**Robot-shaped toy flying aircraft**

**Who and why**
- For children from 8, sold online as a gift. The child launches it from the palm and steers its height with a bare hand held underneath; there is no remote.
- Most returns of such toys are for parcel damage, broken rotors and short flights.

**Volume and price**
- 300,000 a year.
- Retail about US$20; factory cost about US$5.

**Targets**
- At most 190 mm wide and 160 mm high, with every moving part at its farthest.
- Flying mass at most 30 g.
- Rated hover time 0.08 h per charge.
- Recharges within 40 minutes from a 5 V, 500 mA port through a Micro-B lead (plug 6.85 x 1.8 mm).
- Survives a 1 m fall onto a wooden floor.
- The buyer fits or replaces a rotor without tools, and a wrongly fitted one can't go unnoticed.

**Safety**
- No bare blade tips.
- A caught rotor cuts its own power.
- The off position isolates the motors but still allows charging.
- The battery is reached only with a tool.
- To EN 71, ASTM F963 and IEC 62115.

**Environment**
- Indoors, from dry winter rooms to damp summer ones.

**Look**
- A friendly robot with a dark face, two large eyes, arms and tracked feet, and two lights on its head.

**Maker**
- A plastics toy moulder with hand assembly.
- Its presses don't fill broad body walls under 0.9 mm.
- The line has one closing station: the body lies in a nest, and every screw goes in from the same side.

The designer's answer:

**Lifting 27 g for five minutes**

The flight time governs. I aim for 24 g, but the pieces as I size them add up nearer to 27 g, so I work with 27.

One rotor would spin the body, so I need two that turn opposite ways. Four with a gyro would steer better, but they double the motors and drivers, which US$5 won't carry. Two on one axis need a shaft inside a shaft. They also push all the air through one disc: for 0.27 N through 101 mm, the ideal power T^1.5/√(2ρA) is 1.0 W, against 0.7 W for two separate discs.

Fully side by side, two discs in 190 mm can be about 93 mm each, with their hubs at least as far apart. From a narrow head that needs longer masts or more lean. So I let the discs overlap in plan at different heights, and make them 101 mm. A 93 mm disc would need 101/93, or 9 % more power; the overlap may take all of that back, but the masts stay short.

With upright shafts, the taller one must stand more than 50.5 mm from the other or it pierces the lower disc. The head is only 40 mm wide. I therefore lean the shafts 23° outward in a V. They leave the head about 34 mm apart and carry hubs 67.1 mm apart, the left 28 mm higher. The lean asks for 1/cos 23°, 9 % more thrust: 0.027 × 9.81 / (2 × cos 23°) = 0.144 N from each rotor.

**Rotors that rock and must not meet**

A rigid rotor tips with the body, and nothing rights it. I let each one rock 15° each way about its blade axis. A ring round the blade tips keeps the rotor in its plane when the body swings, and it covers the tips. A fixed hoop would cover the tips too, but would do nothing to hold the rotor's plane.

Rocking sets the clearances. At its worst stop, the lower ring comes within 7.0 mm of the long shaft's axis, and the mast's inner rail reaches out to 5.3 mm. That leaves 1.7 mm, which 2 mm more radius would use up. The upper ring also stands 3.2 mm above its hub, away from the lower rotor.

Both rotors can be pushed by hand to their worst stops at once. With the upper hub 1.5 mm lower on its shaft, that would leave only about 0.4 mm between them. The bars' play of about 1° takes 0.9 mm at the lower ring and 0.5 mm where that ring meets the upper rotor. As it is, 1.8 mm is left for those 1.4 mm while both shafts rest in their caps. But a hand that pushes the lower rotor up can also lift its shaft through its 0.8 mm end play, which takes about 0.7 mm more.

Ring, two blades, two spokes and hub are one PP moulding. PP is light and bends in a crash where a stiffer plastic cracks. The hub has a 1.4 mm bar that snaps through a 0.9 mm mouth in the shaft's head, so a buyer can fit it by hand. The long shaft's head is 3.2 mm thick and the right rotor's bar is only 2.9 mm long, so that pairing won't go on. The left rotor does fit the short shaft, but then the other can't be fitted; only a spare left one can.

A plain bar would snap on upside down as well. So a key stands beside each end of it, in opposite corners, and the shaft's head is cut back 0.7 mm there. An upturned rotor brings its keys over the uncut corners, and they stop the bar half a millimetre above the mouth.

**From motor to rotor**

At this size I count on about half the ideal efficiency, so 0.39 W ideal becomes some 0.8 W per rotor: 1.8 mN m at 4,300 rpm. A 7 mm coreless motor is rated for 0.31 mN m. At 90 % mesh efficiency I need 1.8 / (0.31 × 0.9) = 6.5 to 1, and I take 49 teeth on 7. That gives 1.95 mN m rated and 4.4 at the current limit, shared equally by both motors. The motor turns at 30,100 rpm in hover, well under its free speed of 63,000.

Module 0.3 keeps the gear to 15 mm across. The gear is acetal, the pinion PA6, and both are moulded. At the limit the teeth carry 4.4 / 7.35 = 0.6 N. If one rotor is caught, its motor takes more than half the current; the teeth's strength must be worked out for that.

Each shaft is one acetal moulding, 1.8 mm thick, with its fork. A 1 mm steel rod as long as the long shaft weighs 0.55 g, against 0.32 g for the plain acetal one, and needs a separate head. The masts are PA6 ladders with the bearings and the motor's socket moulded in, since ball bearings don't fit the price. The motor's 2.4 mm nose sits in a 2.45 mm hole, which sets the gear centres at 8.375 mm.

PA6 grows in damp air. From foot to cap the long mast measures 71.3 mm and gains about 0.6 % on its shaft, or 0.43 mm. I add 0.28 mm for moulding scatter and give 0.8 mm end play. The pinion is long enough for the gear to travel all of it.

**A body that closes from behind**

The figure splits into a front and a rear ABS shell on the plane behind the face. Each comes from a mould that opens front to back, and at this volume the tools pay. Walls are 0.9 mm, the thinnest the presses allow, because every tenth costs flight time. The black visor is a separate moulding, glued into the face, which saves painting a large dark area.

Seven tapping screws go in from behind. The four in the head are 6 mm long and clamp the masts' eyes between the front shell's posts and the rear shell's tubes. The three in the body are 4 mm long. All reach at least 3 mm into their posts, points included. The battery is then behind screws.

**Cell, boards and wires**

Each motor takes about 0.69 A at 2.4 V, and I estimate 1.1 A from the cell. A 100 mAh lithium polymer cell, 19 x 14 x 6.5 mm, would give 85 usable mAh / 1.1 A = 0.077 h, just short of 0.08 h. I take 110 mAh in 20 x 14 x 6.8 mm, which has 11 % more pouch behind the same 2.5 mm end cap. It fits the chest because that cap is lower than the pouch and passes over the main board's guide. The board limits both motors to 3 A in all, which is 27C, and the cell is rated 35C. The same limit is to detect a caught rotor, but a motor stalled in hover and its running twin draw only 2.8 to 3.3 A by my sums, so the trip must come down towards the 1.8 A of full throttle. A 1C cell would charge in an hour, so I buy one that takes 3C and charge it at 0.27 A.

The main board lies flat in the torso, with the Micro-B socket and slide switch facing backward. The switch works through a load switch, so it cuts motors and controller and leaves charging on.

For the hand I use reflected infrared. Common 16 mm ultrasonic transducers don't go into feet 10 mm wide. Emitter and receiver sit in opposite soles, and a soft black boot keeps the emitter's light out of the body. Boot and receiver end 0.2 mm inside the soles: a rim to hold the boot from below would stand 1.5 mm out, and the toy would lean when set down.

Six wires rise to the head past the gears. Two ribs in the front shell hold them at the sides, and a 20.7 mm rib on the rear shell closes the way behind them, to keep a fall from throwing them into the teeth. Motors, cell and lamps have plugs.

**Assembly and service**

The visor is glued in first. Then the front shell lies face down and takes the tape and cell, the lamp board and the main board with its sensors. The two drives come ready built with motor, pinion, shaft and gear. They drop on their posts and are plugged in, and the cell's plug goes in last. The rear shell closes, the screws go in, and the rotors snap on. They can be packed loose, which keeps the widest and thinnest pieces safe in the parcel. The masts stay on, so the box needs a tray that holds them, which isn't designed yet. For repair, the same seven screws open the body.

**Check against the brief**

- Width: met, 168 mm with both rotors rocked to their widest.
- Height: met, 141 mm with the upper rotor at its stop.
- Mass: 24 g aimed at, about 27 g estimated; met on paper, to be weighed. At 30 g the hover torque would reach 2.0 mN m, just over rated.
- Hover time: 0.85 × 110 mAh / 1.1 A = 0.085 h, which leaves room for the 0.3 g or so that the cell weighs more than a 100 mAh one. But 1.1 A is an estimate, and the overlap's possible 9 % would leave 0.078 h: not shown, to be tested in flight. Above 1.17 A the toy needs a larger cell or less mass.
- Charging: 110 mAh / 0.27 A = 24 minutes plus the taper; to be tested, also with thick-gripped leads, since the socket's mouth lies 1.15 mm inside the backpack's rear face.
- Hand control, the 1 m fall and the caught rotor: to be tested, the last with the lower trip.
- Rotors: missed with spares. A swapped pair can't be completed and an upturned rotor can't snap on, so both mistakes show. But a spare left rotor goes on the short shaft and pushes down, so that shaft's head and the right rotor need a fit of their own. Ringed pips mark the hub's upper face. Rotors go on and off without tools, but the forces are to be tested: the room for the keys costs the shaft's head up to a quarter of its grip on the bar, and a pull on the rotor also loads the snap between shaft and gear.
- Bare tips: met by the rings.
- Off position and battery access: met.
- Toy standards: to be tested.
- Damp: 0.8 − 0.43 − 0.28 leaves 0.09 mm on the long mast; to be tested. Above 0.7 % growth the shaft can bind and needs more play.
- Walls: 0.9 mm over the broad areas, 0.7 under shallow grooves and dimples; trial shots must show that these fill.
- One closing side: met.
- Look: met. The visor carries the eyes, the shells form the arms and tracks, and two LEDs show at the crown.
- Cost: not costed, so US$5 stays open until the parts and labour are priced. Two motors, moulded shafts and plain bearings serve it.

Weak spots: hover uses 92 % of the motors' rated torque, and a little more drag than I assume takes it over; the overlap's 9 % may do so. The torque must be measured before release, and above 1.95 mN m the drive needs a higher ratio or a stronger motor. If both rotors are pushed by hand to their worst stops and the lower shaft is lifted as well, 1.8 − 1.4 − 0.7 = −0.3 mm is left, so they may touch. Before release the upper hub must sit at least 0.5 mm further up its shaft, which the model doesn't have yet.

design.py (build123d, millimetres) builds the pieces and their assembly, and ends with product, the parts list, where each made piece names the folder of its shop programs. Its other words: bodies: what moves as one, the first standing still; joins: how the copies of a body hold; joints: a tree, each at 0 in the pose drawn; holds_by: the pair that keeps a setting, or hand, or load; stops: copies that meet at the end of a range; couples: gears, screws, belts and cables; cables: drawn only; order: each copy with the way it comes from, and how far; show: about six seconds of the product at work; yearly: how many are made in a year; spec: the ratings, loads, sizes and flows of such a product; drives: what moves each axis; balances: it walks, flies, swims or balances. Part 1 of 2:

FILE: design.py
import functools
import math
from itertools import accumulate

from build123d import *


# The figure: soles at z = 0, the seam of its shells at y = 0, its face toward +y, its right hand at +x.
FRONT, REAR = 1, -1
LEFT, RIGHT = -1, 1
WALL, INSIDE_R = 0.9, 0.5
DRAFT, SHUT_OFF = 1.5, 3.5  # on walls, and on the edges of notches, where steel shuts on steel
LEAD_IN, POINT = 0.3, 35  # length, and angle on pins
PLAY, CLOSE_PLAY = 0.2, 0.1  # across a moulded fit, and across one that must locate or run true

# Head
HEAD_HALF, CHIN, CROWN = 20.1, 26, 59.4
HEAD_OUTLINE = [(0, CHIN), (7, 26.1), (12.5, 26.5), (16.2, 27.9), (18.9, 31.2), (19.9, 37), (HEAD_HALF, 44), (19.6, 49.4), (17.6, 53.2), (13.3, 56.6), (7, 58.7), (0, CROWN)]
HEAD_BAND = {FRONT: 7, REAR: 9.2}  # the straight band beside the seam
HEAD_DEPTH = {FRONT: 15, REAR: 17.2}
# Caps on the band: depth, and how far the sides, the chin and the crown curve in. Behind, a flat panel stands proud of the cheeks, and the chin proud of the panel
FACE_CAP, CHEEK_CAP, PANEL_CAP, CHIN_CAP = (HEAD_DEPTH[FRONT], 5.2, 6.5, 7.6), (16.2, 9.5, 3, 7.5), (16.9, 8, 3, 8), (HEAD_DEPTH[REAR], 7.5, 4.5, 3)
HEAD_TURNS = {FRONT: (4, 15, 26, 37, 48, 59, 70, 81), REAR: (15, 26, 37, 48, 59, 70, 81)}  # sections round a cap, degrees: the back starts at a crease
PANEL_HALF, PANEL_BEVEL = 12.5, 0.7
CHIN_TOP, CHIN_EDGE, CHIN_RAMP, CHIN_FALL = 34.7, 29.7, 20, 6  # the chin's underside rises to a crisp edge over the backpack, and its top falls: degrees
GROOVE_Z, GROOVE_W, GROOVE_DEPTH = 39.6, 0.6, 0.2  # across each cheek
VENT = [(-7.9, 1.3), (-5.9, -2), (5.9, -2), (7.9, 1.3), (5.6, 0.2), (-5.6, 0.2)]
VENTS, VENT_Z, VENT_PITCH, VENT_DEPTH, VENT_BEVEL = 3, 45.8, 3.8, 0.45, 40
HEAD_DIMPLE = (10.5, 43.3)
DIMPLE_D, DIMPLE_PIP, DIMPLE_DEPTH = 1.6, 0.7, 0.2
AIR_OUTLET = (13.3, 15.7, 5, 29.4)  # x from and to, depth, top: the air that the rotors blow in at the masts' slots leaves under the head
CREST = [(0, 53), (2.4, 54.3), (3.6, 56.2), (2.2, 56.1), (1.8, 58), (0, 56.7)]
CREST_HIGH, CREST_GEM, CREST_GEM_Z = 0.3, (1.6, 2.4), 54.8

# Ears
EAR_Z, EAR_R, EAR_RIM_X, EAR_DOME_R, EAR_TIP_X = 40.8, 5.9, 21.8, 5.1, 23.8
EAR_EDGE, EAR_ROOT_X = 0.4, 18
FIN_FACE = [(19.6, 43), (21.6, 43), (21.9, 46.5), (21.6, 53), (21.2, 54.4), (20.6, 54.4), (20.25, 53), (20.25, 49), (19.2, 49)]
FIN_SIDE = [(0, 43), (0, 49), (-3, 54.5), (2.6, 54.5), (4.8, 43)]

# Visor
VISOR_HALF, VISOR_LOW, VISOR_HIGH, VISOR_R = 15.9, 31.6, 53, 5.5
BROW = [(6.4, 51.2), (9.2, 53.6)]
VISOR_Y, VISOR_T = 13.7, 1.1
VISOR_BACK = VISOR_Y - VISOR_T
VISOR_PEG, PEG_D, PEG_L, PEG_POINT = (12.6, 49.6), 1.4, 1.6, 0.3  # pegs
FACE_OPENINGS = [(29, 11.6, 2.5, 40.5), (13, 8, 1.5, 46)]  # behind the visor: width, height, corner, middle
EYE_X, EYE_Z, EYE_R = 7.5, 41.8, 6.6
EYE_RIM = [(6.1, 1.4), (5.1, 2), (4.3, 1.7), (3.7, 1)]  # radius, height
EYE_HOLLOW = [(5.6, -VISOR_T), (5.35, 0.7), (4.95, 1), (4, 0)]
PUPIL_D, PUPIL_LUG, PUPIL_RING, PUPIL_HIGH = 5.7, (1.4, 1.1), (3.6, 2.6), 0.4
BRIDGE = (3, 4, 0.5)
MESH_PITCH, MESH_CELL, MESH_DEPTH, MESH_MARGIN = 1.4, 1.05, 0.1, 0.8

# Torso: chest in front, backpack behind
TORSO_HALF, TORSO_TOP = 12.5, 32
TORSO = {FRONT: (9.3, 12, 4.5, 3.4), REAR: (11.6, 14.5, 3.5, 2)}  # bottom, depth, corner, edge radius
CROTCH_HALF, CROTCH_LOW, CROTCH_TOP = 8, 2.7, 16
CROTCH = {FRONT: (7.5, 3, 2.5), REAR: (4.2, 1.8, 1.3)}  # depth, corner, edge radius
RELIEF = 0.25
GAUGE_Z, GAUGE_R, GAUGE_RIM, GAUGE_TICK, GAUGE_TICK_R = 17.7, 5.7, 0.7, (1.1, 0.6), 3.9
GAUGE_TICKS = (5, 26, 160)  # count, first angle, pitch angle times the count
NEEDLE, NEEDLE_ANGLE = [(1.3, 0), (2.6, -0.7), (3.9, 0), (2.6, 0.7)], 138
KNOB_Z, KNOB_D, KNOB_X, COG_X, COG_D, COG_LUG, COG_RING = 14.3, 2.4, (3.9, 0.9), -2.9, 3.7, (1, 0.8), (2, 1.2)
STRIPES = [[(11.2, 22.2), (9.2, 21.5), (8.3, 19), (10.2, 19.3)], [(9.9, 18.6), (8.1, 18.4), (7.6, 16.2), (9.2, 16.5)], [(8.7, 15.8), (7.4, 15.6), (6.3, 13), (7.4, 13), (7.8, 14.6), (8.4, 14.8)]]
FLAP = {FRONT: [(5.6, 24.3), (9.4, 26.4), (9.4, 30)], REAR: [(6.6, 24.7), (8, 26.7), (11, 26.7), (11, 30)]}  # right half of the collar, and of the backpack's flap
CHEST_DIMPLE, COLLAR_DIMPLE = (8.7, 13.9), (0, 26.6)
BUTTON_Z, BUTTON_PITCH, BUTTON_D, BUTTON_TOP_D, BUTTON_HIGH = 21.8, 6.1, 3.4, 2.2, 0.5
PACK_DIMPLE, LAMP_DIMPLE = (8.2, 24), (0, 15.3)
RECESS_W, RECESS_H, RECESS_R, RECESS_Z, RECESS_Y = 20, 5.8, 1.9, 16.8, -13.6
SWITCH_SLOT, SWITCH_SLOT_AT = (5.4, 2.7, 0.3), (-4.9, 17.4)  # width, height, corner

# Tracks
TRACK_IN, TRACK_OUT, TRACK_TOP, TRACK_EDGE = 4.7, 13.9, 15.4, 0.7
TRACK = {FRONT: (13.2, 10.6, 4.5, 1.5), REAR: (12.4, 12.6, 6, 1.5)}  # length, height at the end, lower and upper radius
WHEEL_OUT, WHEEL_LOW, WHEEL_TOP, WHEEL_LONG, WHEEL_R = 14.9, 1.6, 13.2, 9.5, 4.5
TREAD_X, TREAD_W, TREAD_HIGH = 9.2, 6.6, 0.45
TREADS = {FRONT: (2.9, 1.8, 5, 1.1), REAR: (2.2, 2.95, 4, 1.8)}  # lowest, pitch, count, height
SENSOR_X = 9.3
MOUTH_IN, MOUTH_END = 1.1, -10.9

# Arms
SHOULDER, SHOULDER_R, SHOULDER_HOLLOW_R = (15, 22.6), 2.7, 1.5
ARM_TOP, ARM_R = (16, 21.6), 1.6
WRIST, WRIST_R, WRIST_HALF, WRIST_PIN = (18.5, 14.3), 2.1, 2, (1.8, 0.3)
CLAW_OUT, CLAW_IN, CLAW_HALF = [(19.6, 16.6), (20.7, 11.8), (18.4, 8)], [(17.7, 9), (19.4, 11.6), (19, 15)], 1.4
THUMB = [(17.4, 13.6), (16.7, 13), (16.5, 10.7), (13.4, 10.7), (12, 16), (12, 22), (16.5, 22)]
THUMB_HALF, ARMPIT, ARMPIT_DEPTH = 1.2, (11.8, 16.8, 16.6, 21.2, 1.6), {FRONT: 3.9, REAR: 2.2}
ARMPIT_EDGE, WRIST_EDGE, CLAW_TIP, CLAW_EDGE = {FRONT: 1.3, REAR: 0.4}, 0.35, 0.5, 0.4

# Seven tapping screws, each through a tube of the rear shell into a post of the front shell; the four in the head clamp the masts' eyes between the two
SCREW_D, SCREW_HEAD, SCREW_HEAD_H = 1.4, 2.7, 1.15
SCREW_L, HEAD_SCREW_L = 4, 6
UPPER_SCREW, LOWER_SCREW, ARM_SCREW, CROTCH_SCREW = (9, 48.5), (14.8, 32.7), (14.8, 18.9), (0, 5.4)
WELL_D, TUBE_D, POST_D, POST_EDGE, PILOT_D, PILOT_DEPTH = 2.9, 4.4, 2.8, 0.15, 1.15, 3.8
SPIGOT_D, SPIGOT, SEAT, SCREW_HOLE, BOSS_DRAFT, PIN_DRAFT = 2.6, 0.7, 1, 1.5, 0.5, 1
NIP, RIM_AIR = 0.04, 0.1  # the screws squeeze the eyes by NIP before the seam shuts, and the tubes' rims stay clear of them

# Masts: sizes run along each shaft from the apex where the two axes cross; "inboard" is across it
SHAFT_Y, APEX_Z, LEAN = -4.4, 14, 23
HUB_AT, CAP_AT = {LEFT: 101.3, RIGHT: 70.4}, {LEFT: 92.3, RIGHT: 65}  # the hubs stand far enough apart for the rotors to clear each other at any rock while both shafts rest in their caps
SHAFT_D, JOURNAL_D, THRUST_D, NECK_FILLET = 1.8, 2.1, 2.6, 0.3  # a shaft swells from its last collar to its journal, and flares into a thrust collar sunk in the cap
END_PLAY = 0.8  # between gear and foot bearing: room for the nylon mast to grow in damp air
NECK_D = {LEFT: 2.6, RIGHT: 1.7}
FOOT_BORE, COLLAR_BORE, CAP_BORE = SHAFT_D + CLOSE_PLAY, SHAFT_D + PLAY, 2.25
LADDER_Y, LADDER_T = -1.2, 2  # middle and depth of the ladder, behind the shaft
RAIL_W, RAIL_R, RAIL_FOOT, RAIL_TIP, RAIL_KNEE = 1.5, 0.45, 6, 3.9, 43.6
RAIL_END = {LEFT: 90.2, RIGHT: 59.6}  # in the cap, and in the upper rung
SPINE_W, SPINE_R, SPINE_FRONT, SPINE_BACK, YOKE_FRONT = 2.1, 0.7, -0.8, -2.3, -1.1
STEM_W, STEM_FRONT, STEM_BACK = 3, -0.6, -2.9  # the short mast's spine, where it carries the cap alone
CAP_T, CAP_R, CAP_REACH, STEP_R, STEP_L = 2.3, 2.5, 5.6, 1.8, 1.8  # the long mast's bearing steps down under its cap
CAP_W, CAP_CORNER, CAP_EDGE, RUNG_DEEP, COLLAR_R = 2.8, 0.9, 0.4, 1.7, 2
RUNGS = {LEFT: [(46.6, 2.4), (60, 2.3), (70.1, 1.2)], RIGHT: [(51.2, 1.3), (58.7, 2.2)]}  # place, thickness
COLLARS = {LEFT: [(46.7, 3.8), (60, 4), RUNGS[LEFT][2]], RIGHT: RUNGS[RIGHT]}
LUGS = {LEFT: [(85.2, 0.7), (68.6, 0.5)], RIGHT: [(60.3, 1.9), (49.8, 0.5)]}  # place, inboard
LUG_D, HORN_REACH, HORN_T = 2.2, 4.3, 2.4
EYE_OD, EYE_CUP = 4.2, 1.4
YOKE = [(4.2, 28.1), (4.2, 31), (5.9, 33.6), (4.3, 35.8), (1, 35.8), (-1, 35.8), (-4.2, 31), (-4.2, 28.1), (-3.5, 28.1), (-3.5, 30), (-0.5, 34.4), (3.4, 34.4), (3.5, 30), (3.5, 28.1)]
SLOT_END, TONGUE_END, SLOT_FROM, SLOT_TO = -6.9, -3.3, 38.6, 49.6
SLOT, TAB = (-1.3, 6.95), (1.45, 4.75)  # inboard, from and to: the tab stands between the shaft and the inner rail
FORK_T = {LEFT: 3.2, RIGHT: 2.8}  # the right rotor's bar is too short for the long shaft's head, so the rotors can't be swapped
FORK_TOP, FORK_ROOT = {LEFT: 2, RIGHT: 3.5}, {LEFT: -6.9, RIGHT: -3.5}  # from the bar
FORK_W, FORK_CORNER, FORK_EDGE = 3.6, 0.7, 0.4
FORK_MOUTH, FORK_LIP, FORK_FLARE, FORK_SLIT, FORK_SLIT_END = 0.9, 1.1, 1.4, 0.8, -2.3
KEY, KEY_H, KEY_FLOOR = 0.7, 1.2, -1.3  # two keys in opposite corners of a rotor's seat, and the room for them in the shaft's head: an upturned rotor's keys land on the head

# Drives, one in each mast's foot
MODULE, PINION_TEETH, GEAR_TEETH, PRESSURE_ANGLE = 0.3, 7, 49, 20
PINION_FORM, GEAR_FORM = (0.5, 0.9, 1.5, 0.03), (-0.5, 1.05, 1.35, -0.13)  # shift, addendum and dedendum in modules, and mm added to a tooth's thickness
CENTRES = MODULE * (PINION_TEETH + GEAR_TEETH) / 2 - CLOSE_PLAY / 4  # the teeth push the shaft to the far side of its bearing
GEAR_AT, GEAR_FACE, GEAR_WEB, GEAR_RIM_D, GEAR_HUB_D, GEAR_HUB, GEAR_TIGHT = 18.5, 1.2, 0.8, 12, 3.6, (-4, 1.7), 0.03
GEAR_BEVEL = 0.5  # under the teeth, to clear the chin while the shaft rests in its cap
BEVEL_R = MODULE * (GEAR_TEETH / 2 + GEAR_FORM[0] + GEAR_FORM[1]) - GEAR_BEVEL
FINGER_W, FINGER_GAP, BARB_RAMP, BARB_LAND = 2, 1.2, 0.9, 0.3  # two fingers under the gear snap behind the shaft's head
GEAR_HOLES, GEAR_HOLE_D, GEAR_HOLE_R = 5, 3, 3.9
PINION_FACE, PINION_FLOOR, PINION_BORE, PINION_LEAD_IN = 3.1, 0.6, 0.76, (0.3, 20)  # the motor's shaft bottoms in the bore; lead-in: length, angle
SHAFT_END, SHAFT_FLAT, SHAFT_NECK = 13.3, 0.55, 1.1
MOTOR_D, MOTOR_L, MOTOR_SHAFT_D, MOTOR_SHAFT_L, MOTOR_NOSE, MOTOR_LEADS = 7, 16.6, 0.8, 3.5, (2.4, 0.5), 1.4
SOCKET_GRIP, NOSE_HOLE = (7.1, 6.8, 0.8), 2.45  # bore, size between its three crush ribs, and a rib's diameter; the motor's nose in its hole sets the mesh
SOCKET_WALL, SOCKET_FLOOR, SOCKET_DEEP, SOCKET_MOUTH, FOOT_L, FOOT_W = 0.65, 0.8, 8, 0.5, 2.6, 3.5
KEEPER_W, KEEPER_END = 2, 6  # a rib of the front shell lies over each motor's end
FOOT_AT = GEAR_AT + GEAR_HUB[1] + END_PLAY
MOTOR_AT = FOOT_AT + SOCKET_FLOOR
SOCKET_TOP, PINION_AT = MOTOR_AT + SOCKET_DEEP, MOTOR_AT - MOTOR_SHAFT_L - PINION_FLOOR

# Rotors: the blades lie along x, and the bar that they rock on is the x axis
ROTOR_D, RING_T, RING_EDGE = 101, 1, 0.3
RISE = {LEFT: 3.2, RIGHT: 0.4}  # blades and spokes cone upward, so that the ring stands above its hub
RING_SIDE = [(0, -2, 1.2), (10, -1.95, 1.15), (26, -1.6, 0.8), (40, -1.3, 0.55), (52, -1.2, 0.5)]  # y, lower and upper edge: deepest at the blades' tips
SPOKE, SPOKE_Z, SPOKE_BOSS = (1.4, 0.85), 0.15, (1.8, 1.6, 1.2)  # the boss at a spoke's root: two diameters, length
BLADE_T = (0.75, 0.75, 0.6)  # round nose, middle, trailing edge; thick enough to fill
BLADE = [(1.3, 4.9, 0.3, -7.3, -3.5, 0.6, 2.9), (7, 5, 0.5, -7.3, -4.3, 0.8, 1.7), (14, 5.3, 1.1, -7.1, -5, 1, 0.5), (21, 5.8, 1.3, -6.7, -4.5, 1.1, 0),
         (28, 6.4, 1.1, -6.1, -3.7, 1.1, 0), (35, 6.8, 0.8, -5.6, -3.2, 1.1, 0), (43, 6.7, 0.5, -5.5, -2.4, 1, 0),
         (ROTOR_D / 2, 6, 0.3, -6, -1.2, 0.7, 0)]  # radius, nose y z, trailing edge y z, camber, and the lip under the nose that blends into the hub
ROOT_R = 2.5  # the trailing edge rounds into the hub
HUB_L, HUB_W, HUB_R, HUB_TOP, HUB_LOW = 13.2, 10.9, (1, 4.8), 1.15, -3.1
HUB_PIP, HUB_PIP_D, HUB_RING_D = (5.2, 4), 1.4, 2.1
OPENING, OPENING_R = (7.2, 6.3), 1.5
BAR_D, BAR_END_D, LOBE, LOBE_TIP = 1.4, 2, (1.5, 2, 0.4), 2.25
ROCK = 15  # each way, to the lobes; at more the discs would overlap
SPIN_POSE = {LEFT: 55, RIGHT: -103}

BOARD_T, BOARD_HALF, BOARD_REAR, BOARD_FRONT, BOARD_Z, BOARD_R = 0.8, 10.8, -12.6, 8.4, 13.5, 0.6
BOARD_TOP = BOARD_Z + BOARD_T
GUIDE_IN, GUIDE_OUT, GUIDE_LIP, GUIDE_FROM, FUNNEL = 10.1, 11.9, 1.1, {FRONT: 0, REAR: -9}, (0.5, 1.2)  # funnel: wider each way, long
STOP_IN, STOP_T = 7.5, 1.2  # two shelves take the plug's push off the board's front edge
USB_X, USB_Y, USB_MOUTH, USB_BACK = 5.6, -9.9, -3.45, 1.6
USB_SHELL, USB_CAVITY = (7.5, 2.45, 0.95), (6.9, 1.85, 0.75)  # USB 2.0 Micro-B: width, height, corner
USB_LEGS, USB_SLOT, USB_HOLE = [(-3.5, -1.24), (3.5, -1.24), (-2.5, 1.46), (2.5, 1.46)], (1.3, 0.6), 0.85
SWITCH_X, SWITCH_Y, SWITCH_SIZE, LEVER, LEVER_Z, LEVER_TRAVEL = -5.2, -9.35, (8.6, 4.5, 4.4), (2, 4, 1.5), 2.9, 2
SWITCH_PINS, SWITCH_LEGS, PIN_HOLE, LEG_HOLE, PIN_L = (-2, 0, 2), (-4.1, 4.1), 0.9, 1.5, 1.2
# Molex Pico-EZmate, for motors and cell: a plug is pressed in from above, and its wires leave toward the face
MOTOR_PLUG_X, CELL_PLUG_X, PLUG_Y = {LEFT: -5.7, RIGHT: -0.4}, 5.45, -1.5
PLUG_PITCH, PLUG_REAR, PLUG_FRONT, PLUG_HIGH, PLUG_WIRE_Z = 1.2, -2, 2.5, 1.55, 0.9
HEADER_END, HEADER_HIGH, HEADER_WALL, HEADER_FLOOR, PLUG_TIGHT = 0.9, 1.4, 0.4, 0.2, 0.04
# JST SUR, for the lamps, under the crown board
LAMP_HEADER, LAMP_PLUG, LAMP_PLUG_Y, LAMP_PLUG_HIGH, LAMP_PITCH = (3.8, 2, 2.7), (2.8, 1.3, 3.2), 1.5, 3.9, 0.8
CELL_WIRE, MOTOR_WIRE, LAMP_WIRE = 0.7, 0.6, 0.4  # 28, 30 and 32 AWG
WIRE_Y, WIRE_HOLE, LAMP_PADS, NECK_PITCH = 3.05, 0.6, (1.5, 2.9), 0.8  # the six wires to the head rise side by side between two ribs
WIRE_RIB_X, WIRE_RIB_Z, WIRE_RIB_H, WIRE_RIB_Y = 3, 32.8, 2.4, 2.2
GUARD_Z, GUARD_END = 31.8, 4.4  # a rib of the rear shell closes the wires' way behind them
STRIP_HALF, STRIP_REAR, STRIP_FRONT, STRIP_TOP, STRIP_LEDGE, STRIP_HOLDER = 7.2, -0.9, 4.6, 57.8, 1, 1.1
LED_X, LED_Y, LED_SIZE, LED_WINDOW, LED_NOTCH = 4.7, 1.75, (3.5, 2.8, 0.8), (2.9, 2.3, 0.6), (4.7, 3.5)
CELL, CELL_X, CELL_Z, CELL_CAP, CELL_CAP_STEP, TAPE, TAPE_R = (20, 6.8, 14), 0.5, 21.9, 2.5, (0.6, 1), (14, 0.5, 9), 1  # off the middle, so that only the low cap lies over a guide
CELL_LOOP_R, CELL_LOOP_Y = 2.2, -1  # the cell's lead lies in an S, long enough to hold its plug aside while the board goes in
CHEST_INSIDE = TORSO[FRONT][1] - WALL
SHROUD_D, SHROUD_WAIST, SHROUD_LOW, SHROUD_BORE, SHROUD_ROOF, SHROUD_HOLE = 5, 4.3, 0.2, 3.1, 1, 0.6
EMITTER_D, EMITTER_L, EMITTER_TOP = 3, 5.2, 7.7
RECEIVER, RECEIVER_Z, LENS_D, LENS_H = (5, 6, 2.8), 1.4, 3.8, 1.2
EMITTER_LEGS, RECEIVER_LEGS, SENSOR_LEG, SENSOR_HOLE, SENSOR_LEG_END = (-1.27, 1.27), (-2.54, 0, 2.54), 0.45, 0.8, BOARD_TOP + 0.6  # both sensors hang from the main board by their legs


def at_y(y):
    """A sketch plane parallel to the seam, drawn in x and z."""
    return Plane.XZ.offset(-y)


def slope(degrees):
    return math.tan(math.radians(degrees))


def both(x, z):
    return [(-x, z), (x, z)]


def prism(sketch, start, end, taper=0):
    """A sketch in x and z, drawn along y from start to end."""
    with BuildPart() as part:
        with BuildSketch(Plane.XZ):
            add(sketch)
        extrude(amount=abs(end - start), taper=taper)
        if end > start:
            mirror(about=Plane.XZ, mode=Mode.REPLACE)
    return part.part.moved(Location((0, start, 0)))


def rounds(places, d, start, end, taper=0):
    """Pins along y."""
    with BuildPart() as part:
        for x, z in places:
            with Locations(Plane((x, start, z), z_dir=(0, end - start, 0))):
                if taper:
                    Cone(d / 2, d / 2 - abs(end - start) * slope(taper), abs(end - start), align=(Align.CENTER, Align.CENTER, Align.MIN))
                else:
                    Cylinder(d / 2, abs(end - start), align=(Align.CENTER, Align.CENTER, Align.MIN))
    return part.part


def spigots(places, d, start, end, edge=LEAD_IN):
    """Drafted pins along y that end in a point of diameter d."""
    shoulder = end + math.copysign(edge, start - end)
    return rounds(places, d, shoulder, start, -BOSS_DRAFT).fuse(rounds(places, d, shoulder, end, POINT))


def cups(places, d, mouth, floor):
    """Holes along y with a lead-in."""
    return rounds(places, d, mouth, floor).fuse(rounds(places, d, mouth + math.copysign(LEAD_IN, floor - mouth), mouth, -POINT))


def dimples(places, y, side):
    """Rings sunk round a pip, in a face at y."""
    floor = y - side * DIMPLE_DEPTH
    return rounds(places, DIMPLE_D, floor, y + side * DIMPLE_DEPTH) - rounds(places, DIMPLE_PIP, floor, y + side * DIMPLE_DEPTH)


def panel(x0, x1, z0, z1, radius=0):
    with BuildSketch() as sketch:
        with Locations(((x0 + x1) / 2, (z0 + z1) / 2)):
            RectangleRounded(abs(x1 - x0), z1 - z0, radius) if radius else Rectangle(abs(x1 - x0), z1 - z0)
    return sketch.sketch


def outline(points):
    with BuildSketch() as sketch:
        with BuildLine():
            Polyline(*points, close=True)
        make_face()
    return sketch.sketch


def block(x0, x1, y0, y1, z0, z1):
    return Solid.make_box(abs(x1 - x0), abs(y1 - y0), abs(z1 - z0), Plane((min(x0, x1), min(y0, y1), min(z0, z1))))


def pair(shape):
    """A feature and its twin on the other hand."""
    return [shape, shape.mirror(Plane.YZ)]


def mast_frame(hand):
    return Pos(0, SHAFT_Y, APEX_Z) * Rot(0, hand * LEAN, 0)


def on_mast(x, z):
    """A point of the figure's right side, as inboard and along the shaft."""
    c, s = math.cos(math.radians(LEAN)), math.sin(math.radians(LEAN))
    return (z - APEX_Z) * s - x * c, (z - APEX_Z) * c + x * s


HEAD_SCREWS = both(*UPPER_SCREW) + both(*LOWER_SCREW)
BODY_SCREWS = both(*ARM_SCREW) + [CROTCH_SCREW]
POST_Y = SHAFT_Y + LADDER_Y  # the posts end in the cups of the masts' eyes, and the eyes' spigots in the tubes
TUBE_Y = POST_Y - LADDER_T / 2 - RIM_AIR
SCREW_GROUPS = [(HEAD_SCREWS, TUBE_Y), (BODY_SCREWS, 0)]


def head_section(y, sides, chin, crown):
    points = HEAD_OUTLINE + [(-x, z) for x, z in HEAD_OUTLINE[-2::-1]]
    run = [0, *accumulate(math.dist(a, b) for a, b in zip(points, points[1:]))]
    wide, high = 1 - sides / HEAD_HALF, 1 - (chin + crown) / (CROWN - CHIN)
    points = [Vector(x * wide, y, CHIN + chin + (z - CHIN) * high) for x, z in points]
    middle, along = len(HEAD_OUTLINE) - 1, Vector(wide, 0, 0)
    return Wire([Edge.make_spline(points[:middle + 1], [along, -along], parameters=run[:middle + 1], scale=False),
                 Edge.make_spline(points[middle:], [-along, along], parameters=run[middle:], scale=False)])


def head_band(side, wall, start):
    """The drafted band of the head, from start to where it begins to curve in."""
    return Solid.make_loft([head_section(side * y, *[wall + y * slope(DRAFT)] * 3) for y in (start, HEAD_BAND[side])], ruled=True)


def head_cap(side, cap, wall):
    """The head beyond its band, curving in to a flat end."""
    (depth, *radii), band, turns = cap, HEAD_BAND[side], [math.radians(t) for t in HEAD_TURNS[side]]
    sections = []
    for t in turns:
        out = (math.sin(t) - math.sin(turns[0])) / (math.sin(turns[-1]) - math.sin(turns[0]))
        sections.append(head_section(side * (band + (depth - band - wall) * out), *[wall + band * slope(DRAFT) + (r - wall) * (math.cos(turns[0]) - math.cos(t)) for r in radii]))
    return Solid.make_loft(sections)


def across(corners, x0, x1):
    """An outline in y and z, drawn along x."""
    with BuildPart() as part:
        with BuildSketch(Plane.YZ.offset(x0)):
            add(outline(corners))
        extrude(amount=x1 - x0, dir=(1, 0, 0))
    return part.part


def back_of_head(wall):
    """Chin, panel and cheeks: each is its own cap, cut to its field."""
    end, half = -HEAD_DEPTH[REAR], PANEL_HALF - wall
    top = [(y, CHIN_TOP - wall + (y - end) * slope(CHIN_FALL)) for y in (0, end - 1)]
    ramp = [(y, CHIN_EDGE + wall * math.hypot(1, slope(CHIN_RAMP)) - (y - end) * slope(CHIN_RAMP)) for y in (end - 1, 0)]
    above = top + [(end - 1, CROWN), (0, CROWN)]
    with BuildPart() as field:
        with BuildSketch() as plan:
            add(panel(-half, half, wall - PANEL_CAP[0] - PANEL_BEVEL, 0))
            chamfer(plan.vertices().group_by(Axis.Y)[0], 2 * PANEL_BEVEL - wall / 2)
        extrude(amount=CROWN)
        add(across(above, -HEAD_HALF, HEAD_HALF), mode=Mode.INTERSECT)
    return [head_cap(REAR, CHIN_CAP, wall) & across(top + ramp, -HEAD_HALF, HEAD_HALF), head_cap(REAR, PANEL_CAP, wall) & field.part,
            *[head_cap(REAR, CHEEK_CAP, wall) & across(above, *span) for span in ((-HEAD_HALF, -half), (half, HEAD_HALF))]]


@functools.cache
def head(side, wall=0):
    """Half of the head, less wall all round."""
    with BuildPart() as part:
        add(head_band(side, wall, 0))
        add(head_cap(FRONT, FACE_CAP, wall) if side == FRONT else back_of_head(wall))
    return part.part


def pillow(side, half, low, top, depth, corner, edge, wall):
    """A drafted block on the seam with a rounded end."""
    with BuildPart() as part:
        add(prism(panel(wall - half, half - wall, low + wall, top - wall, corner - wall), 0, side * (depth - wall), DRAFT))
        fillet(part.faces().sort_by(Axis.Y)[-1 if side == FRONT else 0].edges(), edge - wall)
    return part.part


@functools.cache
def torso(side, wall=0):
    low, depth, corner, edge = TORSO[side]
    return pillow(side, TORSO_HALF, low, TORSO_TOP, depth, corner, edge, wall)


def crotch(side, wall=0):
    return pillow(side, CROTCH_HALF, CROTCH_LOW, CROTCH_TOP, *CROTCH[side], wall)


def side_view(side, corners, radii, x0, x1, wall):
    """An outline in y and z that starts and ends on the seam, between two drafted flanks."""
    with BuildPart() as part:
        with BuildSketch(Plane.YZ.offset(x0 - 1)) as profile:
            add(outline([(side * y, z) for y, z in corners]))
            for (y, z), radius in zip(corners[1:3], radii):
                fillet(profile.vertices().sort_by_distance((side * y, z))[0], radius - wall)
        extrude(amount=x1 - x0 + 2)
        reach = corners[1][0] + 1
        with BuildSketch(Plane.XY.offset(-2)):
            add(outline([(x0 + wall, 0), (x1 - wall, 0), (x1 - wall - reach * slope(DRAFT), side * reach), (x0 + wall + reach * slope(DRAFT), side * reach)]))
        extrude(amount=TORSO_TOP, mode=Mode.INTERSECT)
    return part.part


def flank_edges(part, flank):
    """Round the inner (0) or the outer (-1) flank, but not along the seam."""
    return [edge for edge in part.faces().sort_by(Axis.X)[flank].edges() if abs(edge.center().Y) > 0.01]


@functools.cache
def track(side, wall=0):
    """Half of the right track."""
    long, high, lower, upper = TRACK[side]
    rise = (TRACK_TOP - high) / long
    top = TRACK_TOP - wall * math.hypot(1, rise)
    corners = [(0, wall), (long - wall, wall + (long - wall) * slope(DRAFT)), (long - wall, top - (long - wall) * rise), (0, top)]
    with BuildPart() as part:
        add(side_view(side, corners, (lower, upper), TRACK_IN, TRACK_OUT, wall))
        if wall in (0, WALL):
            fillet(flank_edges(part, 0) + flank_edges(part, -1), INSIDE_R if wall else TRACK_EDGE)
    return part.part


def wheel_plate(side, wall=0):
    long, fall = WHEEL_LONG - wall, WHEEL_LONG * slope(2 * DRAFT)
    corners = [(0, WHEEL_LOW + wall), (long, WHEEL_LOW + wall + fall), (long, WHEEL_TOP - wall - 3 * fall), (0, WHEEL_TOP - wall)]
    with BuildPart() as part:
        add(side_view(side, corners, (WHEEL_R, WHEEL_R), SENSOR_X, WHEEL_OUT, wall))
        if wall == WALL:
            fillet(flank_edges(part, -1), INSIDE_R)
    return part.part


def hull(side, wall=0):
    """Head, torso and tracks of one shell; with a wall, the room inside them."""
    return [head(side, wall), torso(side, wall), crotch(side, wall), *pair(track(side, wall)), *pair(wheel_plate(side, wall))]


def treads(side):
    lowest, pitch, count, high = TREADS[side]
    with BuildPart() as part:
        with BuildSketch(at_y(side * TRACK[side][0] / 2)):
            with Locations(*[(TREAD_X, lowest + k * pitch) for k in range(count)]):
                Rectangle(TREAD_W, high)
        extrude(amount=-side * TRACK[side][0])
        add(track(side, -TREAD_HIGH), mode=Mode.INTERSECT)
    return part.part


def half_ear(side):
    """Half of the right ear: a rim and a dome."""
    with BuildPart() as part:
        with BuildSketch(at_y(0)):
            with BuildLine():
                Polyline((EAR_TIP_X, EAR_Z), *[(x, EAR_Z + r) for x, r in ((EAR_ROOT_X, 0), (EAR_ROOT_X, EAR_R), (EAR_RIM_X - EAR_EDGE, EAR_R), (EAR_RIM_X, EAR_R - EAR_EDGE), (EAR_RIM_X, EAR_DOME_R))])
                TangentArc((EAR_TIP_X, EAR_Z), (EAR_RIM_X, EAR_Z + EAR_DOME_R), tangent=(0, 1))
            make_face()
        revolve(axis=Axis((0, 0, EAR_Z), (-side, 0, 0)), revolution_arc=180)
    return part.part


def ear_hollow(side):
    """The room in the right ear."""
    x, r, root, rim = EAR_TIP_X - WALL, EAR_DOME_R - WALL / 2, EAR_ROOT_X - WALL / 2, EAR_RIM_X - WALL * 0.7
    with BuildPart() as part:
        with BuildSketch(at_y(0)):
            with BuildLine():
                Polyline((x, EAR_Z), (root, EAR_Z), (root, EAR_Z + r), (rim, EAR_Z + r))
                TangentArc((x, EAR_Z), (rim, EAR_Z + r), tangent=(0, 1))
            make_face()
        revolve(axis=Axis((0, 0, EAR_Z), (-side, 0, 0)), revolution_arc=180)
    return part.part


def fin():
    with BuildPart() as part:
        add(prism(outline(FIN_FACE), 0, FIN_SIDE[-1][0], PIN_DRAFT))
        add(prism(outline(FIN_FACE), 0, FIN_SIDE[2][0], PIN_DRAFT))
        with BuildSketch(Plane.YZ):
            add(outline(FIN_SIDE))
        extrude(amount=EAR_TIP_X, mode=Mode.INTERSECT)
    return part.part


def armpit(side):
    """The pad between arm and torso that takes the arm's screw."""
    with BuildPart() as part:
        add(prism(panel(*ARMPIT), 0, side * ARMPIT_DEPTH[side], DRAFT))
        fillet(part.faces().sort_by(Axis.Y)[-1 if side == FRONT else 0].edges(), ARMPIT_EDGE[side])
    return part.part


def claw(side):
    """Half of the right claw, with a rounded tip and edges."""
    with BuildPart() as part:
        with BuildSketch(at_y(0)) as profile:
            with BuildLine():
                ThreePointArc(*CLAW_OUT)
                Line(CLAW_OUT[-1], CLAW_IN[0])
                ThreePointArc(*CLAW_IN)
                Line(CLAW_IN[-1], CLAW_OUT[0])
            make_face()
            fillet(profile.vertices(), CLAW_TIP)
        extrude(amount=CLAW_HALF, dir=(0, side, 0))
        fillet(part.faces().sort_by(Axis.Y)[-1 if side == FRONT else 0].edges(), CLAW_EDGE)
    return part.part


def shoulder(side, radius, root):
    """Half of the right shoulder, or of its hollow."""
    x, z = SHOULDER
    with BuildPart() as part:
        with BuildSketch(at_y(0)):
            with BuildLine():
                Polyline((x + radius, z), (root, z), (root, z + radius), (x, z + radius))
                RadiusArc((x, z + radius), (x + radius, z), radius)
            make_face()
        revolve(axis=Axis((0, 0, z), (-side, 0, 0)), revolution_arc=180)
    return part.part


def hollows(side):
    """The rooms in both ears and both shoulders."""
    return pair(ear_hollow(side)) + pair(shoulder(side, SHOULDER_HOLLOW_R, TORSO_HALF - 2 * WALL))


def arm(side):
    """Half of the right arm: shoulder, arm, wrist, claw and thumb."""
    start, end = Vector(ARM_TOP[0], 0, ARM_TOP[1]), Vector(WRIST[0], 0, WRIST[1])
    with BuildPart() as part:
        add(shoulder(side, SHOULDER_R, TORSO_HALF - WALL / 2))
        add(Solid.make_cylinder(ARM_R, (end - start).length, Plane(start, x_dir=(0, -side, 0), z_dir=end - start)) & block(0, 30, 0, side * 5, 0, 30))
        add(rounds([WRIST], 2 * WRIST_R, 0, side * WRIST_HALF, DRAFT))
        fillet(part.edges().filter_by(lambda e: abs(e.center().Y - side * WRIST_HALF) < 0.01 and e.center().Z < WRIST[1] + WRIST_R), WRIST_EDGE)
        add(rounds([WRIST], WRIST_PIN[0], 0, side * (WRIST_HALF + WRIST_PIN[1])))
        add(claw(side))
        add(prism(outline(THUMB), 0, side * THUMB_HALF))
        add(armpit(side))
    return part.part


@functools.cache
def half_figure(side):
    """The outside of one shell."""
    with BuildPart() as part:
        add(hull(side))
        add(pair(treads(side)) + pair(half_ear(side)) + pair(arm(side)))
    return part.part


def mast_slot(less=0):
    """A notch through the crown, parallel to the right shaft, that widens toward the seam."""
    return mast_frame(RIGHT) * prism(panel(-SLOT[0] - less, -SLOT[1] + less, SLOT_FROM, SLOT_TO), SLOT_END - SHAFT_Y, 1 - SHAFT_Y, -SHUT_OFF)


def mast_notches():
    """In the rear shell: room for the front shell's tongue, and a slot each side of the tab."""
    tab = mast_frame(RIGHT) * prism(panel(-TAB[0], -TAB[1], SLOT_FROM - 1, SLOT_TO + 1), SLOT_END - SHAFT_Y, TONGUE_END - PLAY - SHAFT_Y, SHUT_OFF)
    return pair(mast_slot() - tab)


def led_notches():
    return pair(prism(panel(LED_X - LED_NOTCH[0] / 2, LED_X + LED_NOTCH[0] / 2, STRIP_TOP - BOARD_T / 2, CROWN + 1), -1, LED_NOTCH[1], SHUT_OFF))


def air_outlets():
    x0, x1, deep, top = AIR_OUTLET
    return pair(prism(panel(x0, x1, CHIN, top), 0, deep, SHUT_OFF))


def sole_holes():
    return [Solid.make_cylinder(d / 2, 2 + RECEIVER_Z, Plane((hand * SENSOR_X, 0, -2), x_dir=(1, 0, 0))) for hand, d in ((RIGHT, SHROUD_WAIST), (LEFT, LENS_D + PLAY))]


def track_mouths():
    """Square ends for the openings between the backpack and the tracks, which are as wide as the board's slot up to its guides."""
    mouth = prism(panel(TRACK_IN + MOUTH_IN, GUIDE_IN, TORSO[REAR][0] - WALL, BOARD_Z), 0, MOUTH_END, BOSS_DRAFT)
    return pair(mouth.fuse(block(GUIDE_IN - WALL, BOARD_HALF + PLAY / 2, 0, GUIDE_FROM[REAR], TORSO[REAR][0], BOARD_Z)))


def board_slot(side):
    """The board's way between the lips of its guides, with a funnel at their mouth."""
    half, mouth, (flare, long) = (BOARD_T + PLAY) / 2, GUIDE_FROM[side], FUNNEL
    upper = [(-side, half + flare), (mouth, half + flare), (mouth + side * long, half), ((BOARD_FRONT if side == FRONT else BOARD_REAR) + side * PLAY / 2, half)]
    with BuildPart() as part:
        with BuildSketch(Plane.YZ.shift_origin((0, 0, BOARD_Z + BOARD_T / 2))):
            add(outline(upper + [(y, -z) for y, z in upper[::-1]]))
        extrude(amount=BOARD_HALF + PLAY / 2, both=True)
    return part.part


def strip_slot():
    return block(-STRIP_HALF - PLAY / 2, STRIP_HALF + PLAY / 2, STRIP_REAR - PLAY / 2, STRIP_FRONT + PLAY / 2, STRIP_TOP - BOARD_T - PLAY / 2, STRIP_TOP + PLAY / 2)


def board_guides(side):
    """Two guides for the main board, grown from the end wall."""
    with BuildPart() as part:
        add(pair(prism(panel(GUIDE_IN, GUIDE_OUT, BOARD_Z - GUIDE_LIP, BOARD_TOP + GUIDE_LIP), side * TORSO[side][1], GUIDE_FROM[side], BOSS_DRAFT)))
        if side == FRONT:
            add(pair(prism(panel(STOP_IN, GUIDE_IN + WALL / 2, BOARD_Z + (BOARD_T - STOP_T) / 2, BOARD_Z + (BOARD_T + STOP_T) / 2), TORSO[side][1], BOARD_FRONT + PLAY / 2, BOSS_DRAFT)))
        add(torso(side, WALL / 2), mode=Mode.INTERSECT)
    return part.part


def visor_outline(grow=0):
    with BuildSketch() as sketch:
        add(panel(-VISOR_HALF - grow, VISOR_HALF + grow, VISOR_LOW - grow, VISOR_HIGH + grow, VISOR_R + grow))
        (x0, z0), (x1, z1) = BROW
        x0, x1 = x0 - 0.4 * grow, x1 - 0.4 * grow
        add(outline([(-x1, z1 + grow), (-x0, z0 + grow), (x0, z0 + grow), (x1, z1 + grow)]), mode=Mode.SUBTRACT)
    return sketch.sketch


def usb_outline(width, high, corner):
    """The six-sided mouth of a Micro-B socket, wide side up, about its middle."""
    with BuildSketch() as sketch:
        add(outline([(-width / 2, high / 2), (-width / 2, corner - high / 2), (corner - width / 2, -high / 2), (width / 2 - corner, -high / 2), (width / 2, corner - high / 2), (width / 2, high / 2)]))
        fillet(sketch.vertices(), 0.3)
    return sketch.sketch


def cog(d, lug, ring):
    """The four-lugged disc of the pupils and the chest, with a ring sunk in it."""
    with BuildSketch() as sketch:
        Circle(d / 2)
        with PolarLocations(d / 2 + lug[0] / 5, 4, 45):
            Rectangle(*lug)
        Circle(ring[0] / 2, mode=Mode.SUBTRACT)
        Circle(ring[1] / 2)
    return sketch.sketch


def chest_relief():
    with BuildPart() as part:
        with BuildSketch(at_y(CHEST_INSIDE - 3)):
            with Locations((0, GAUGE_Z)):
                Circle(GAUGE_R)
                Circle(GAUGE_R - GAUGE_RIM, mode=Mode.SUBTRACT)
                Rectangle(2 * GAUGE_R - GAUGE_RIM, 2 * GAUGE_RIM)
                Rectangle(3 * GAUGE_R, 2 * GAUGE_R, align=(Align.CENTER, Align.MAX), mode=Mode.SUBTRACT)
                with PolarLocations(GAUGE_TICK_R, *GAUGE_TICKS):
                    Rectangle(*GAUGE_TICK)
                add(outline(NEEDLE), rotation=NEEDLE_ANGLE)
            with Locations(*[(x, KNOB_Z) for x in KNOB_X]):
                Circle(KNOB_D / 2)
            with Locations((COG_X, KNOB_Z)):
                add(cog(COG_D, COG_LUG, COG_RING))
            for hand in (LEFT, RIGHT):
                for stripe in STRIPES:
                    add(outline([(hand * x, z) for x, z in stripe]))
        extrude(amount=-5)
        add(torso(FRONT, -RELIEF), mode=Mode.INTERSECT)
    return part.part


def flap(side):
    """The raised collar on the chest, or the flap on the backpack."""
    depth = TORSO[side][1]
    with BuildPart() as part:
        add(prism(outline(FLAP[side] + [(-x, z) for x, z in FLAP[side][::-1]]), side * (depth - WALL), side * (depth + 1)))
        add(torso(side, -RELIEF), mode=Mode.INTERSECT)
    return part.part


def crest():
    with BuildPart() as part:
        with BuildSketch(at_y(HEAD_BAND[FRONT] + 0.5)):
            add(outline(CREST + [(-x, z) for x, z in CREST[-2:0:-1]]))
            w, h = CREST_GEM
            add(outline([(0, CREST_GEM_Z - h / 2), (w / 2, CREST_GEM_Z), (0, CREST_GEM_Z + h / 2), (-w / 2, CREST_GEM_Z)]), mode=Mode.SUBTRACT)
        extrude(amount=-HEAD_DEPTH[FRONT])
        add(head(FRONT, -CREST_HIGH), mode=Mode.INTERSECT)
    return part.part

def face_fittings():
    """Inside the face: the visor's seat, the crown board's ledges, two ribs that keep the wires off the pinions and two that keep the motors down."""
    floor = VISOR_BACK - WALL
    with BuildPart() as part:
        add(prism(visor_outline(WALL), floor, HEAD_DEPTH[FRONT]))
        add(pair(prism(panel(STRIP_HALF - STRIP_LEDGE, STRIP_HALF + STRIP_HOLDER, STRIP_TOP - BOARD_T - STRIP_HOLDER, CROWN), HEAD_DEPTH[FRONT], 0, BOSS_DRAFT)))
        over = MOTOR_AT + MOTOR_L + PLAY / 2
        add(pair(mast_frame(RIGHT) * prism(panel(-KEEPER_W / 2, KEEPER_W / 2, over, over + WALL), KEEPER_END - SHAFT_Y, VISOR_BACK - SHAFT_Y, -BOSS_DRAFT)))
        add(head(FRONT, WALL / 2), mode=Mode.INTERSECT)
        add(pair(prism(panel(WIRE_RIB_X - WALL / 2, WIRE_RIB_X + WALL / 2, WIRE_RIB_Z - WIRE_RIB_H / 2, WIRE_RIB_Z + WIRE_RIB_H / 2), floor, WIRE_RIB_Y, BOSS_DRAFT)))
        add(block(-STRIP_HALF - PLAY / 2, STRIP_HALF + PLAY / 2, -1, STRIP_FRONT + PLAY / 2, STRIP_TOP - BOARD_T - PLAY / 2, CROWN), mode=Mode.SUBTRACT)
    return part.part


def head_posts():
    """Four posts that carry the masts."""
    end = HEAD_DEPTH[FRONT]
    with BuildPart() as part:
        add(spigots(HEAD_SCREWS, POST_D, end, POST_Y, POST_EDGE))
        add(rounds(HEAD_SCREWS, PILOT_D, POST_Y, POST_Y + PILOT_DEPTH, PIN_DRAFT), mode=Mode.SUBTRACT)
        add(block(-HEAD_HALF, HEAD_HALF, HEAD_BAND[FRONT], end, CHIN, CROWN) - head(FRONT, WALL / 2), mode=Mode.SUBTRACT)
    return part.part


@functools.cache
def make_front_shell():
    with BuildPart() as shell:
        add(half_figure(FRONT))
        add([chest_relief(), flap(FRONT), crest(), *pair(fin())])
        add(hull(FRONT, WALL) + hollows(FRONT), mode=Mode.SUBTRACT)
        # tongues that close the masts' slots
        tongue = (head_band(REAR, 0, 0) & mast_slot(PLAY) & block(0, HEAD_HALF, TONGUE_END, 1, CHIN, CROWN)) - head_band(FRONT, WALL, TONGUE_END - 1)
        add(pair(tongue))
        add([face_fittings(), board_guides(FRONT)])
        # screw posts
        add(head_posts())
        add(rounds([CROTCH_SCREW], POST_D, 0, CROTCH[FRONT][0] - WALL, -BOSS_DRAFT))
        add(prism(panel(-WALL / 2, WALL / 2, CROTCH_LOW, CROTCH_SCREW[1] - PILOT_D), 0, CROTCH[FRONT][0], -PIN_DRAFT) & crotch(FRONT, WALL / 2))
        add(spigots(BODY_SCREWS, SPIGOT_D, 0, -SPIGOT))
        add(rounds(both(*ARM_SCREW), PILOT_D, -SPIGOT, PILOT_DEPTH - SPIGOT, PIN_DRAFT), mode=Mode.SUBTRACT)
        add(rounds([CROTCH_SCREW], PILOT_D, -SPIGOT, CROTCH[FRONT][0] - WALL, PIN_DRAFT), mode=Mode.SUBTRACT)
        # the visor's recess
        add(prism(visor_outline(PLAY / 2), VISOR_BACK, HEAD_DEPTH[FRONT] + 1), mode=Mode.SUBTRACT)
        with BuildSketch(at_y(VISOR_BACK)):
            for *size, z in FACE_OPENINGS:
                with Locations((0, z)):
                    RectangleRounded(*size)
            with Locations(*both(*VISOR_PEG)):
                Circle((PEG_D + PLAY) / 2)
        extrude(amount=WALL, mode=Mode.SUBTRACT)
        add([*led_notches(), *air_outlets(), *sole_holes(), board_slot(FRONT), strip_slot()], mode=Mode.SUBTRACT)
        add([dimples(both(*CHEST_DIMPLE), TORSO[FRONT][1], FRONT), dimples([COLLAR_DIMPLE], TORSO[FRONT][1] + RELIEF, FRONT)], mode=Mode.SUBTRACT)
    return shell.part


def cheek_grooves():
    with BuildPart() as part:
        add(pair(block(PANEL_HALF, HEAD_HALF, -HEAD_BAND[REAR] - GROOVE_W, -HEAD_DEPTH[REAR], GROOVE_Z - GROOVE_W / 2, GROOVE_Z + GROOVE_W / 2)))
        add(head_cap(REAR, CHEEK_CAP, GROOVE_DEPTH), mode=Mode.SUBTRACT)
    return part.part


def recess_pad():
    """The wall behind the backpack's recess, rounded into the walls beside it."""
    low, depth, corner, _ = TORSO[REAR]
    with BuildPart() as part:
        add(block(-TORSO_HALF, TORSO_HALF, -depth, RECESS_Y + WALL + INSIDE_R, 0, RECESS_Z + RECESS_H / 2 + WALL))
        add(torso(REAR, WALL / 2), mode=Mode.INTERSECT)
        add(pillow(REAR, TORSO_HALF, low, TORSO_TOP, -RECESS_Y, corner, WALL + INSIDE_R, WALL), mode=Mode.SUBTRACT)
    return part.part


def wire_guard():
    """A flat rib that reaches from the chin under the gears and ends between the face's two ribs, to keep the wires out of the teeth."""
    half, root = WIRE_RIB_X - WALL / 2 - PLAY, WALL - HEAD_DEPTH[REAR]
    with BuildPart() as part:
        add(block(-half - WALL, half + WALL, root - WALL / 2, root, GUARD_Z - 1, GUARD_Z + 1))
        add(prism(panel(-half, half, GUARD_Z - WALL / 2, GUARD_Z + WALL / 2), GUARD_END, root, -BOSS_DRAFT))
        fillet(part.faces().filter_by(Axis.Y).sort_by(Axis.Y)[1].inner_wires()[0].edges(), INSIDE_R / 2)
    return part.part


@functools.cache
def make_rear_shell():
    pack, back = -TORSO[REAR][1], -HEAD_DEPTH[REAR]
    with BuildPart() as shell:
        add([half_figure(REAR), flap(REAR)])
        add(hull(REAR, WALL) + hollows(REAR) + track_mouths(), mode=Mode.SUBTRACT)
        add(mast_notches() + sole_holes(), mode=Mode.SUBTRACT)
        # screw tubes, the crown board's stop, the pad behind the recess and the wires' guard
        stop = prism(panel(-WALL / 2, WALL / 2, STRIP_TOP - BOARD_T, CROWN), back, STRIP_REAR - PLAY / 2, BOSS_DRAFT)
        add([part & head(REAR, WALL / 2) for part in (rounds(HEAD_SCREWS, TUBE_D, TUBE_Y, back, -BOSS_DRAFT), stop)])
        add(rounds([CROTCH_SCREW], TUBE_D, 0, -CROTCH[REAR][0] + WALL / 2, -BOSS_DRAFT) & crotch(REAR, WALL / 2))
        add([recess_pad(), board_guides(REAR), wire_guard()])
        add([board_slot(REAR), strip_slot()], mode=Mode.SUBTRACT)
        for places, y in SCREW_GROUPS:
            add(cups(places, SPIGOT_D + PLAY, y, y - SPIGOT), mode=Mode.SUBTRACT)
            add(rounds(places, SCREW_HOLE, y, y - SPIGOT - SEAT), mode=Mode.SUBTRACT)
            add(rounds(places, WELL_D, y - SPIGOT - SEAT, back - 1, -BOSS_DRAFT), mode=Mode.SUBTRACT)
        # back of the head: the cheeks' grooves, and dummy vents and dimples in the panel
        add(cheek_grooves(), mode=Mode.SUBTRACT)
        with Locations(*[(0, 0, VENT_Z - k * VENT_PITCH) for k in range(VENTS)]):
            add(prism(outline(VENT), WALL - PANEL_CAP[0], WALL + VENT_DEPTH - PANEL_CAP[0], VENT_BEVEL))  # keeps the wall even
            add(prism(outline(VENT), -PANEL_CAP[0], VENT_DEPTH - PANEL_CAP[0], VENT_BEVEL), mode=Mode.SUBTRACT)
        add(dimples(both(*HEAD_DIMPLE), -PANEL_CAP[0], REAR), mode=Mode.SUBTRACT)
        # backpack: dimples, three buttons, and the recess for switch and socket
        add(dimples(both(*PACK_DIMPLE), pack, REAR), mode=Mode.SUBTRACT)
        with Locations(at_y(pack)):
            with Locations(*[(k * BUTTON_PITCH, BUTTON_Z) for k in (-1, 0, 1)]):
                Cone(BUTTON_D / 2, BUTTON_TOP_D / 2, BUTTON_HIGH, align=(Align.CENTER, Align.CENTER, Align.MIN))
        add(prism(panel(-RECESS_W / 2, RECESS_W / 2, RECESS_Z - RECESS_H / 2, RECESS_Z + RECESS_H / 2, RECESS_R), pack - 0.1, RECESS_Y, 2 * DRAFT), mode=Mode.SUBTRACT)
        add(dimples([LAMP_DIMPLE], RECESS_Y, REAR), mode=Mode.SUBTRACT)
        window = Pos(USB_X, BOARD_TOP + USB_SHELL[1] / 2) * usb_outline(USB_SHELL[0] + 2 * PLAY, USB_SHELL[1] + 2 * PLAY, USB_SHELL[2])
        with BuildSketch(at_y(RECESS_Y)):
            with Locations(SWITCH_SLOT_AT):
                RectangleRounded(*SWITCH_SLOT)
            add(window)
        extrude(amount=-WALL, mode=Mode.SUBTRACT)
        add(prism(window, RECESS_Y + WALL - LEAD_IN, RECESS_Y + WALL, -POINT), mode=Mode.SUBTRACT)
    return shell.part


def mesh_cells():
    """Middles of the honeycomb on the visor, clear of its rim, eyes, bridge and peg marks."""
    inside, cells = visor_outline(-MESH_MARGIN).face(), []
    for row in range(-9, 10):
        for column in range(-12, 13):
            x, z = (column + row % 2 / 2) * MESH_PITCH, EYE_Z + row * MESH_PITCH * math.sqrt(3) / 2
            free = math.dist((abs(x), z), (EYE_X, EYE_Z)) > EYE_R + MESH_MARGIN and math.dist((abs(x), z), VISOR_PEG) > 2 * MESH_MARGIN and (abs(x) > BRIDGE[0] or abs(z - EYE_Z) > BRIDGE[1] / 2 + MESH_MARGIN)
            if free and inside.is_inside((x, z, 0)):
                cells.append((x, z))
    return cells


def eye(hand, hollow):
    """A ringed eye, or the hollow behind it."""
    with BuildPart() as part:
        with BuildSketch(Plane.XY.offset(EYE_Z).shift_origin((hand * EYE_X, VISOR_Y, EYE_Z))):
            with BuildLine():
                if hollow:
                    Polyline((0, -VISOR_T), *EYE_HOLLOW, (0, EYE_HOLLOW[-1][1]), close=True)
                else:
                    Spline((EYE_R, 0), *EYE_RIM)
                    Polyline(EYE_RIM[-1], (0, EYE_RIM[-1][1]), (0, 0), (EYE_R, 0))
            make_face()
        revolve(axis=Axis((hand * EYE_X, 0, EYE_Z), (0, 1, 0)))
    return part.part


@functools.cache
def make_visor():
    with BuildPart() as visor:
        add(prism(visor_outline(), VISOR_BACK, VISOR_Y))
        add([eye(hand, False) for hand in (LEFT, RIGHT)])
        add(block(-BRIDGE[0] / 2, BRIDGE[0] / 2, VISOR_Y, VISOR_Y + BRIDGE[2], EYE_Z - BRIDGE[1] / 2, EYE_Z + BRIDGE[1] / 2))
        with BuildSketch(at_y(VISOR_Y + EYE_RIM[-1][1])):
            with Locations(*both(EYE_X, EYE_Z)):
                add(cog(PUPIL_D, PUPIL_LUG, PUPIL_RING))
        extrude(amount=-PUPIL_HIGH)
        add([eye(hand, True) for hand in (LEFT, RIGHT)], mode=Mode.SUBTRACT)
        add(rounds(both(*VISOR_PEG), PEG_D, VISOR_BACK - PEG_L + PEG_POINT, VISOR_Y + RELIEF))
        add(rounds(both(*VISOR_PEG), PEG_D, VISOR_BACK - PEG_L + PEG_POINT, VISOR_BACK - PEG_L, POINT))
        with BuildSketch(at_y(VISOR_Y)):
            with Locations(*mesh_cells()):
                RegularPolygon(MESH_CELL / 2, 6, major_radius=False, rotation=30)
        extrude(amount=MESH_DEPTH, mode=Mode.SUBTRACT)
    return visor.part


def ribbed_bore(bore, grip, rib):
    with BuildSketch() as sketch:
        Circle(bore / 2)
        with PolarLocations((grip + rib) / 2, 3, 90):
            Circle(rib / 2, mode=Mode.SUBTRACT)
    return sketch.sketch


def rail_at(hand, along):
    """How far inboard of the shaft the inner rail lies."""
    return RAIL_FOOT + (RAIL_TIP - RAIL_FOOT) * max(along - RAIL_KNEE, 0) / (RAIL_END[hand] - RAIL_KNEE)


def turned(points):
    """A solid about the z axis, from the radii and heights of its outside."""
    with BuildPart() as part:
        with BuildSketch(Plane.XZ):
            add(outline([(0, points[0][1]), *points, (0, points[-1][1])]))
        revolve()
    return part.part


def collar_span(hand):
    """From the foot of the lowest collar to the top of the highest."""
    (low, low_long), (high, high_long) = COLLARS[hand][0], COLLARS[hand][-1]
    return low - low_long / 2, high + high_long / 2


def shaft_way(hand):
    """One bore through collars and cap, which widens upward and ends in the seat of the shaft's thrust collar."""
    top = CAP_AT[hand]
    return turned([(COLLAR_BORE / 2, collar_span(hand)[0]), (CAP_BORE / 2, top - CAP_T), (CAP_BORE / 2, top - LEAD_IN), (CAP_BORE / 2 + LEAD_IN, top)])


def mast_eyes(hand):
    return [(-hand * u, s) for u, s in (on_mast(*UPPER_SCREW), on_mast(*LOWER_SCREW))]


def cheek_top(back):
    """The socket's cheeks rise from its rim to the ladder, in y and z."""
    rim = CENTRES - MOTOR_D / 2 - SOCKET_WALL - PLAY
    return [(rim, SOCKET_TOP), (back, SOCKET_TOP + (rim - back) * slope(SHUT_OFF))]
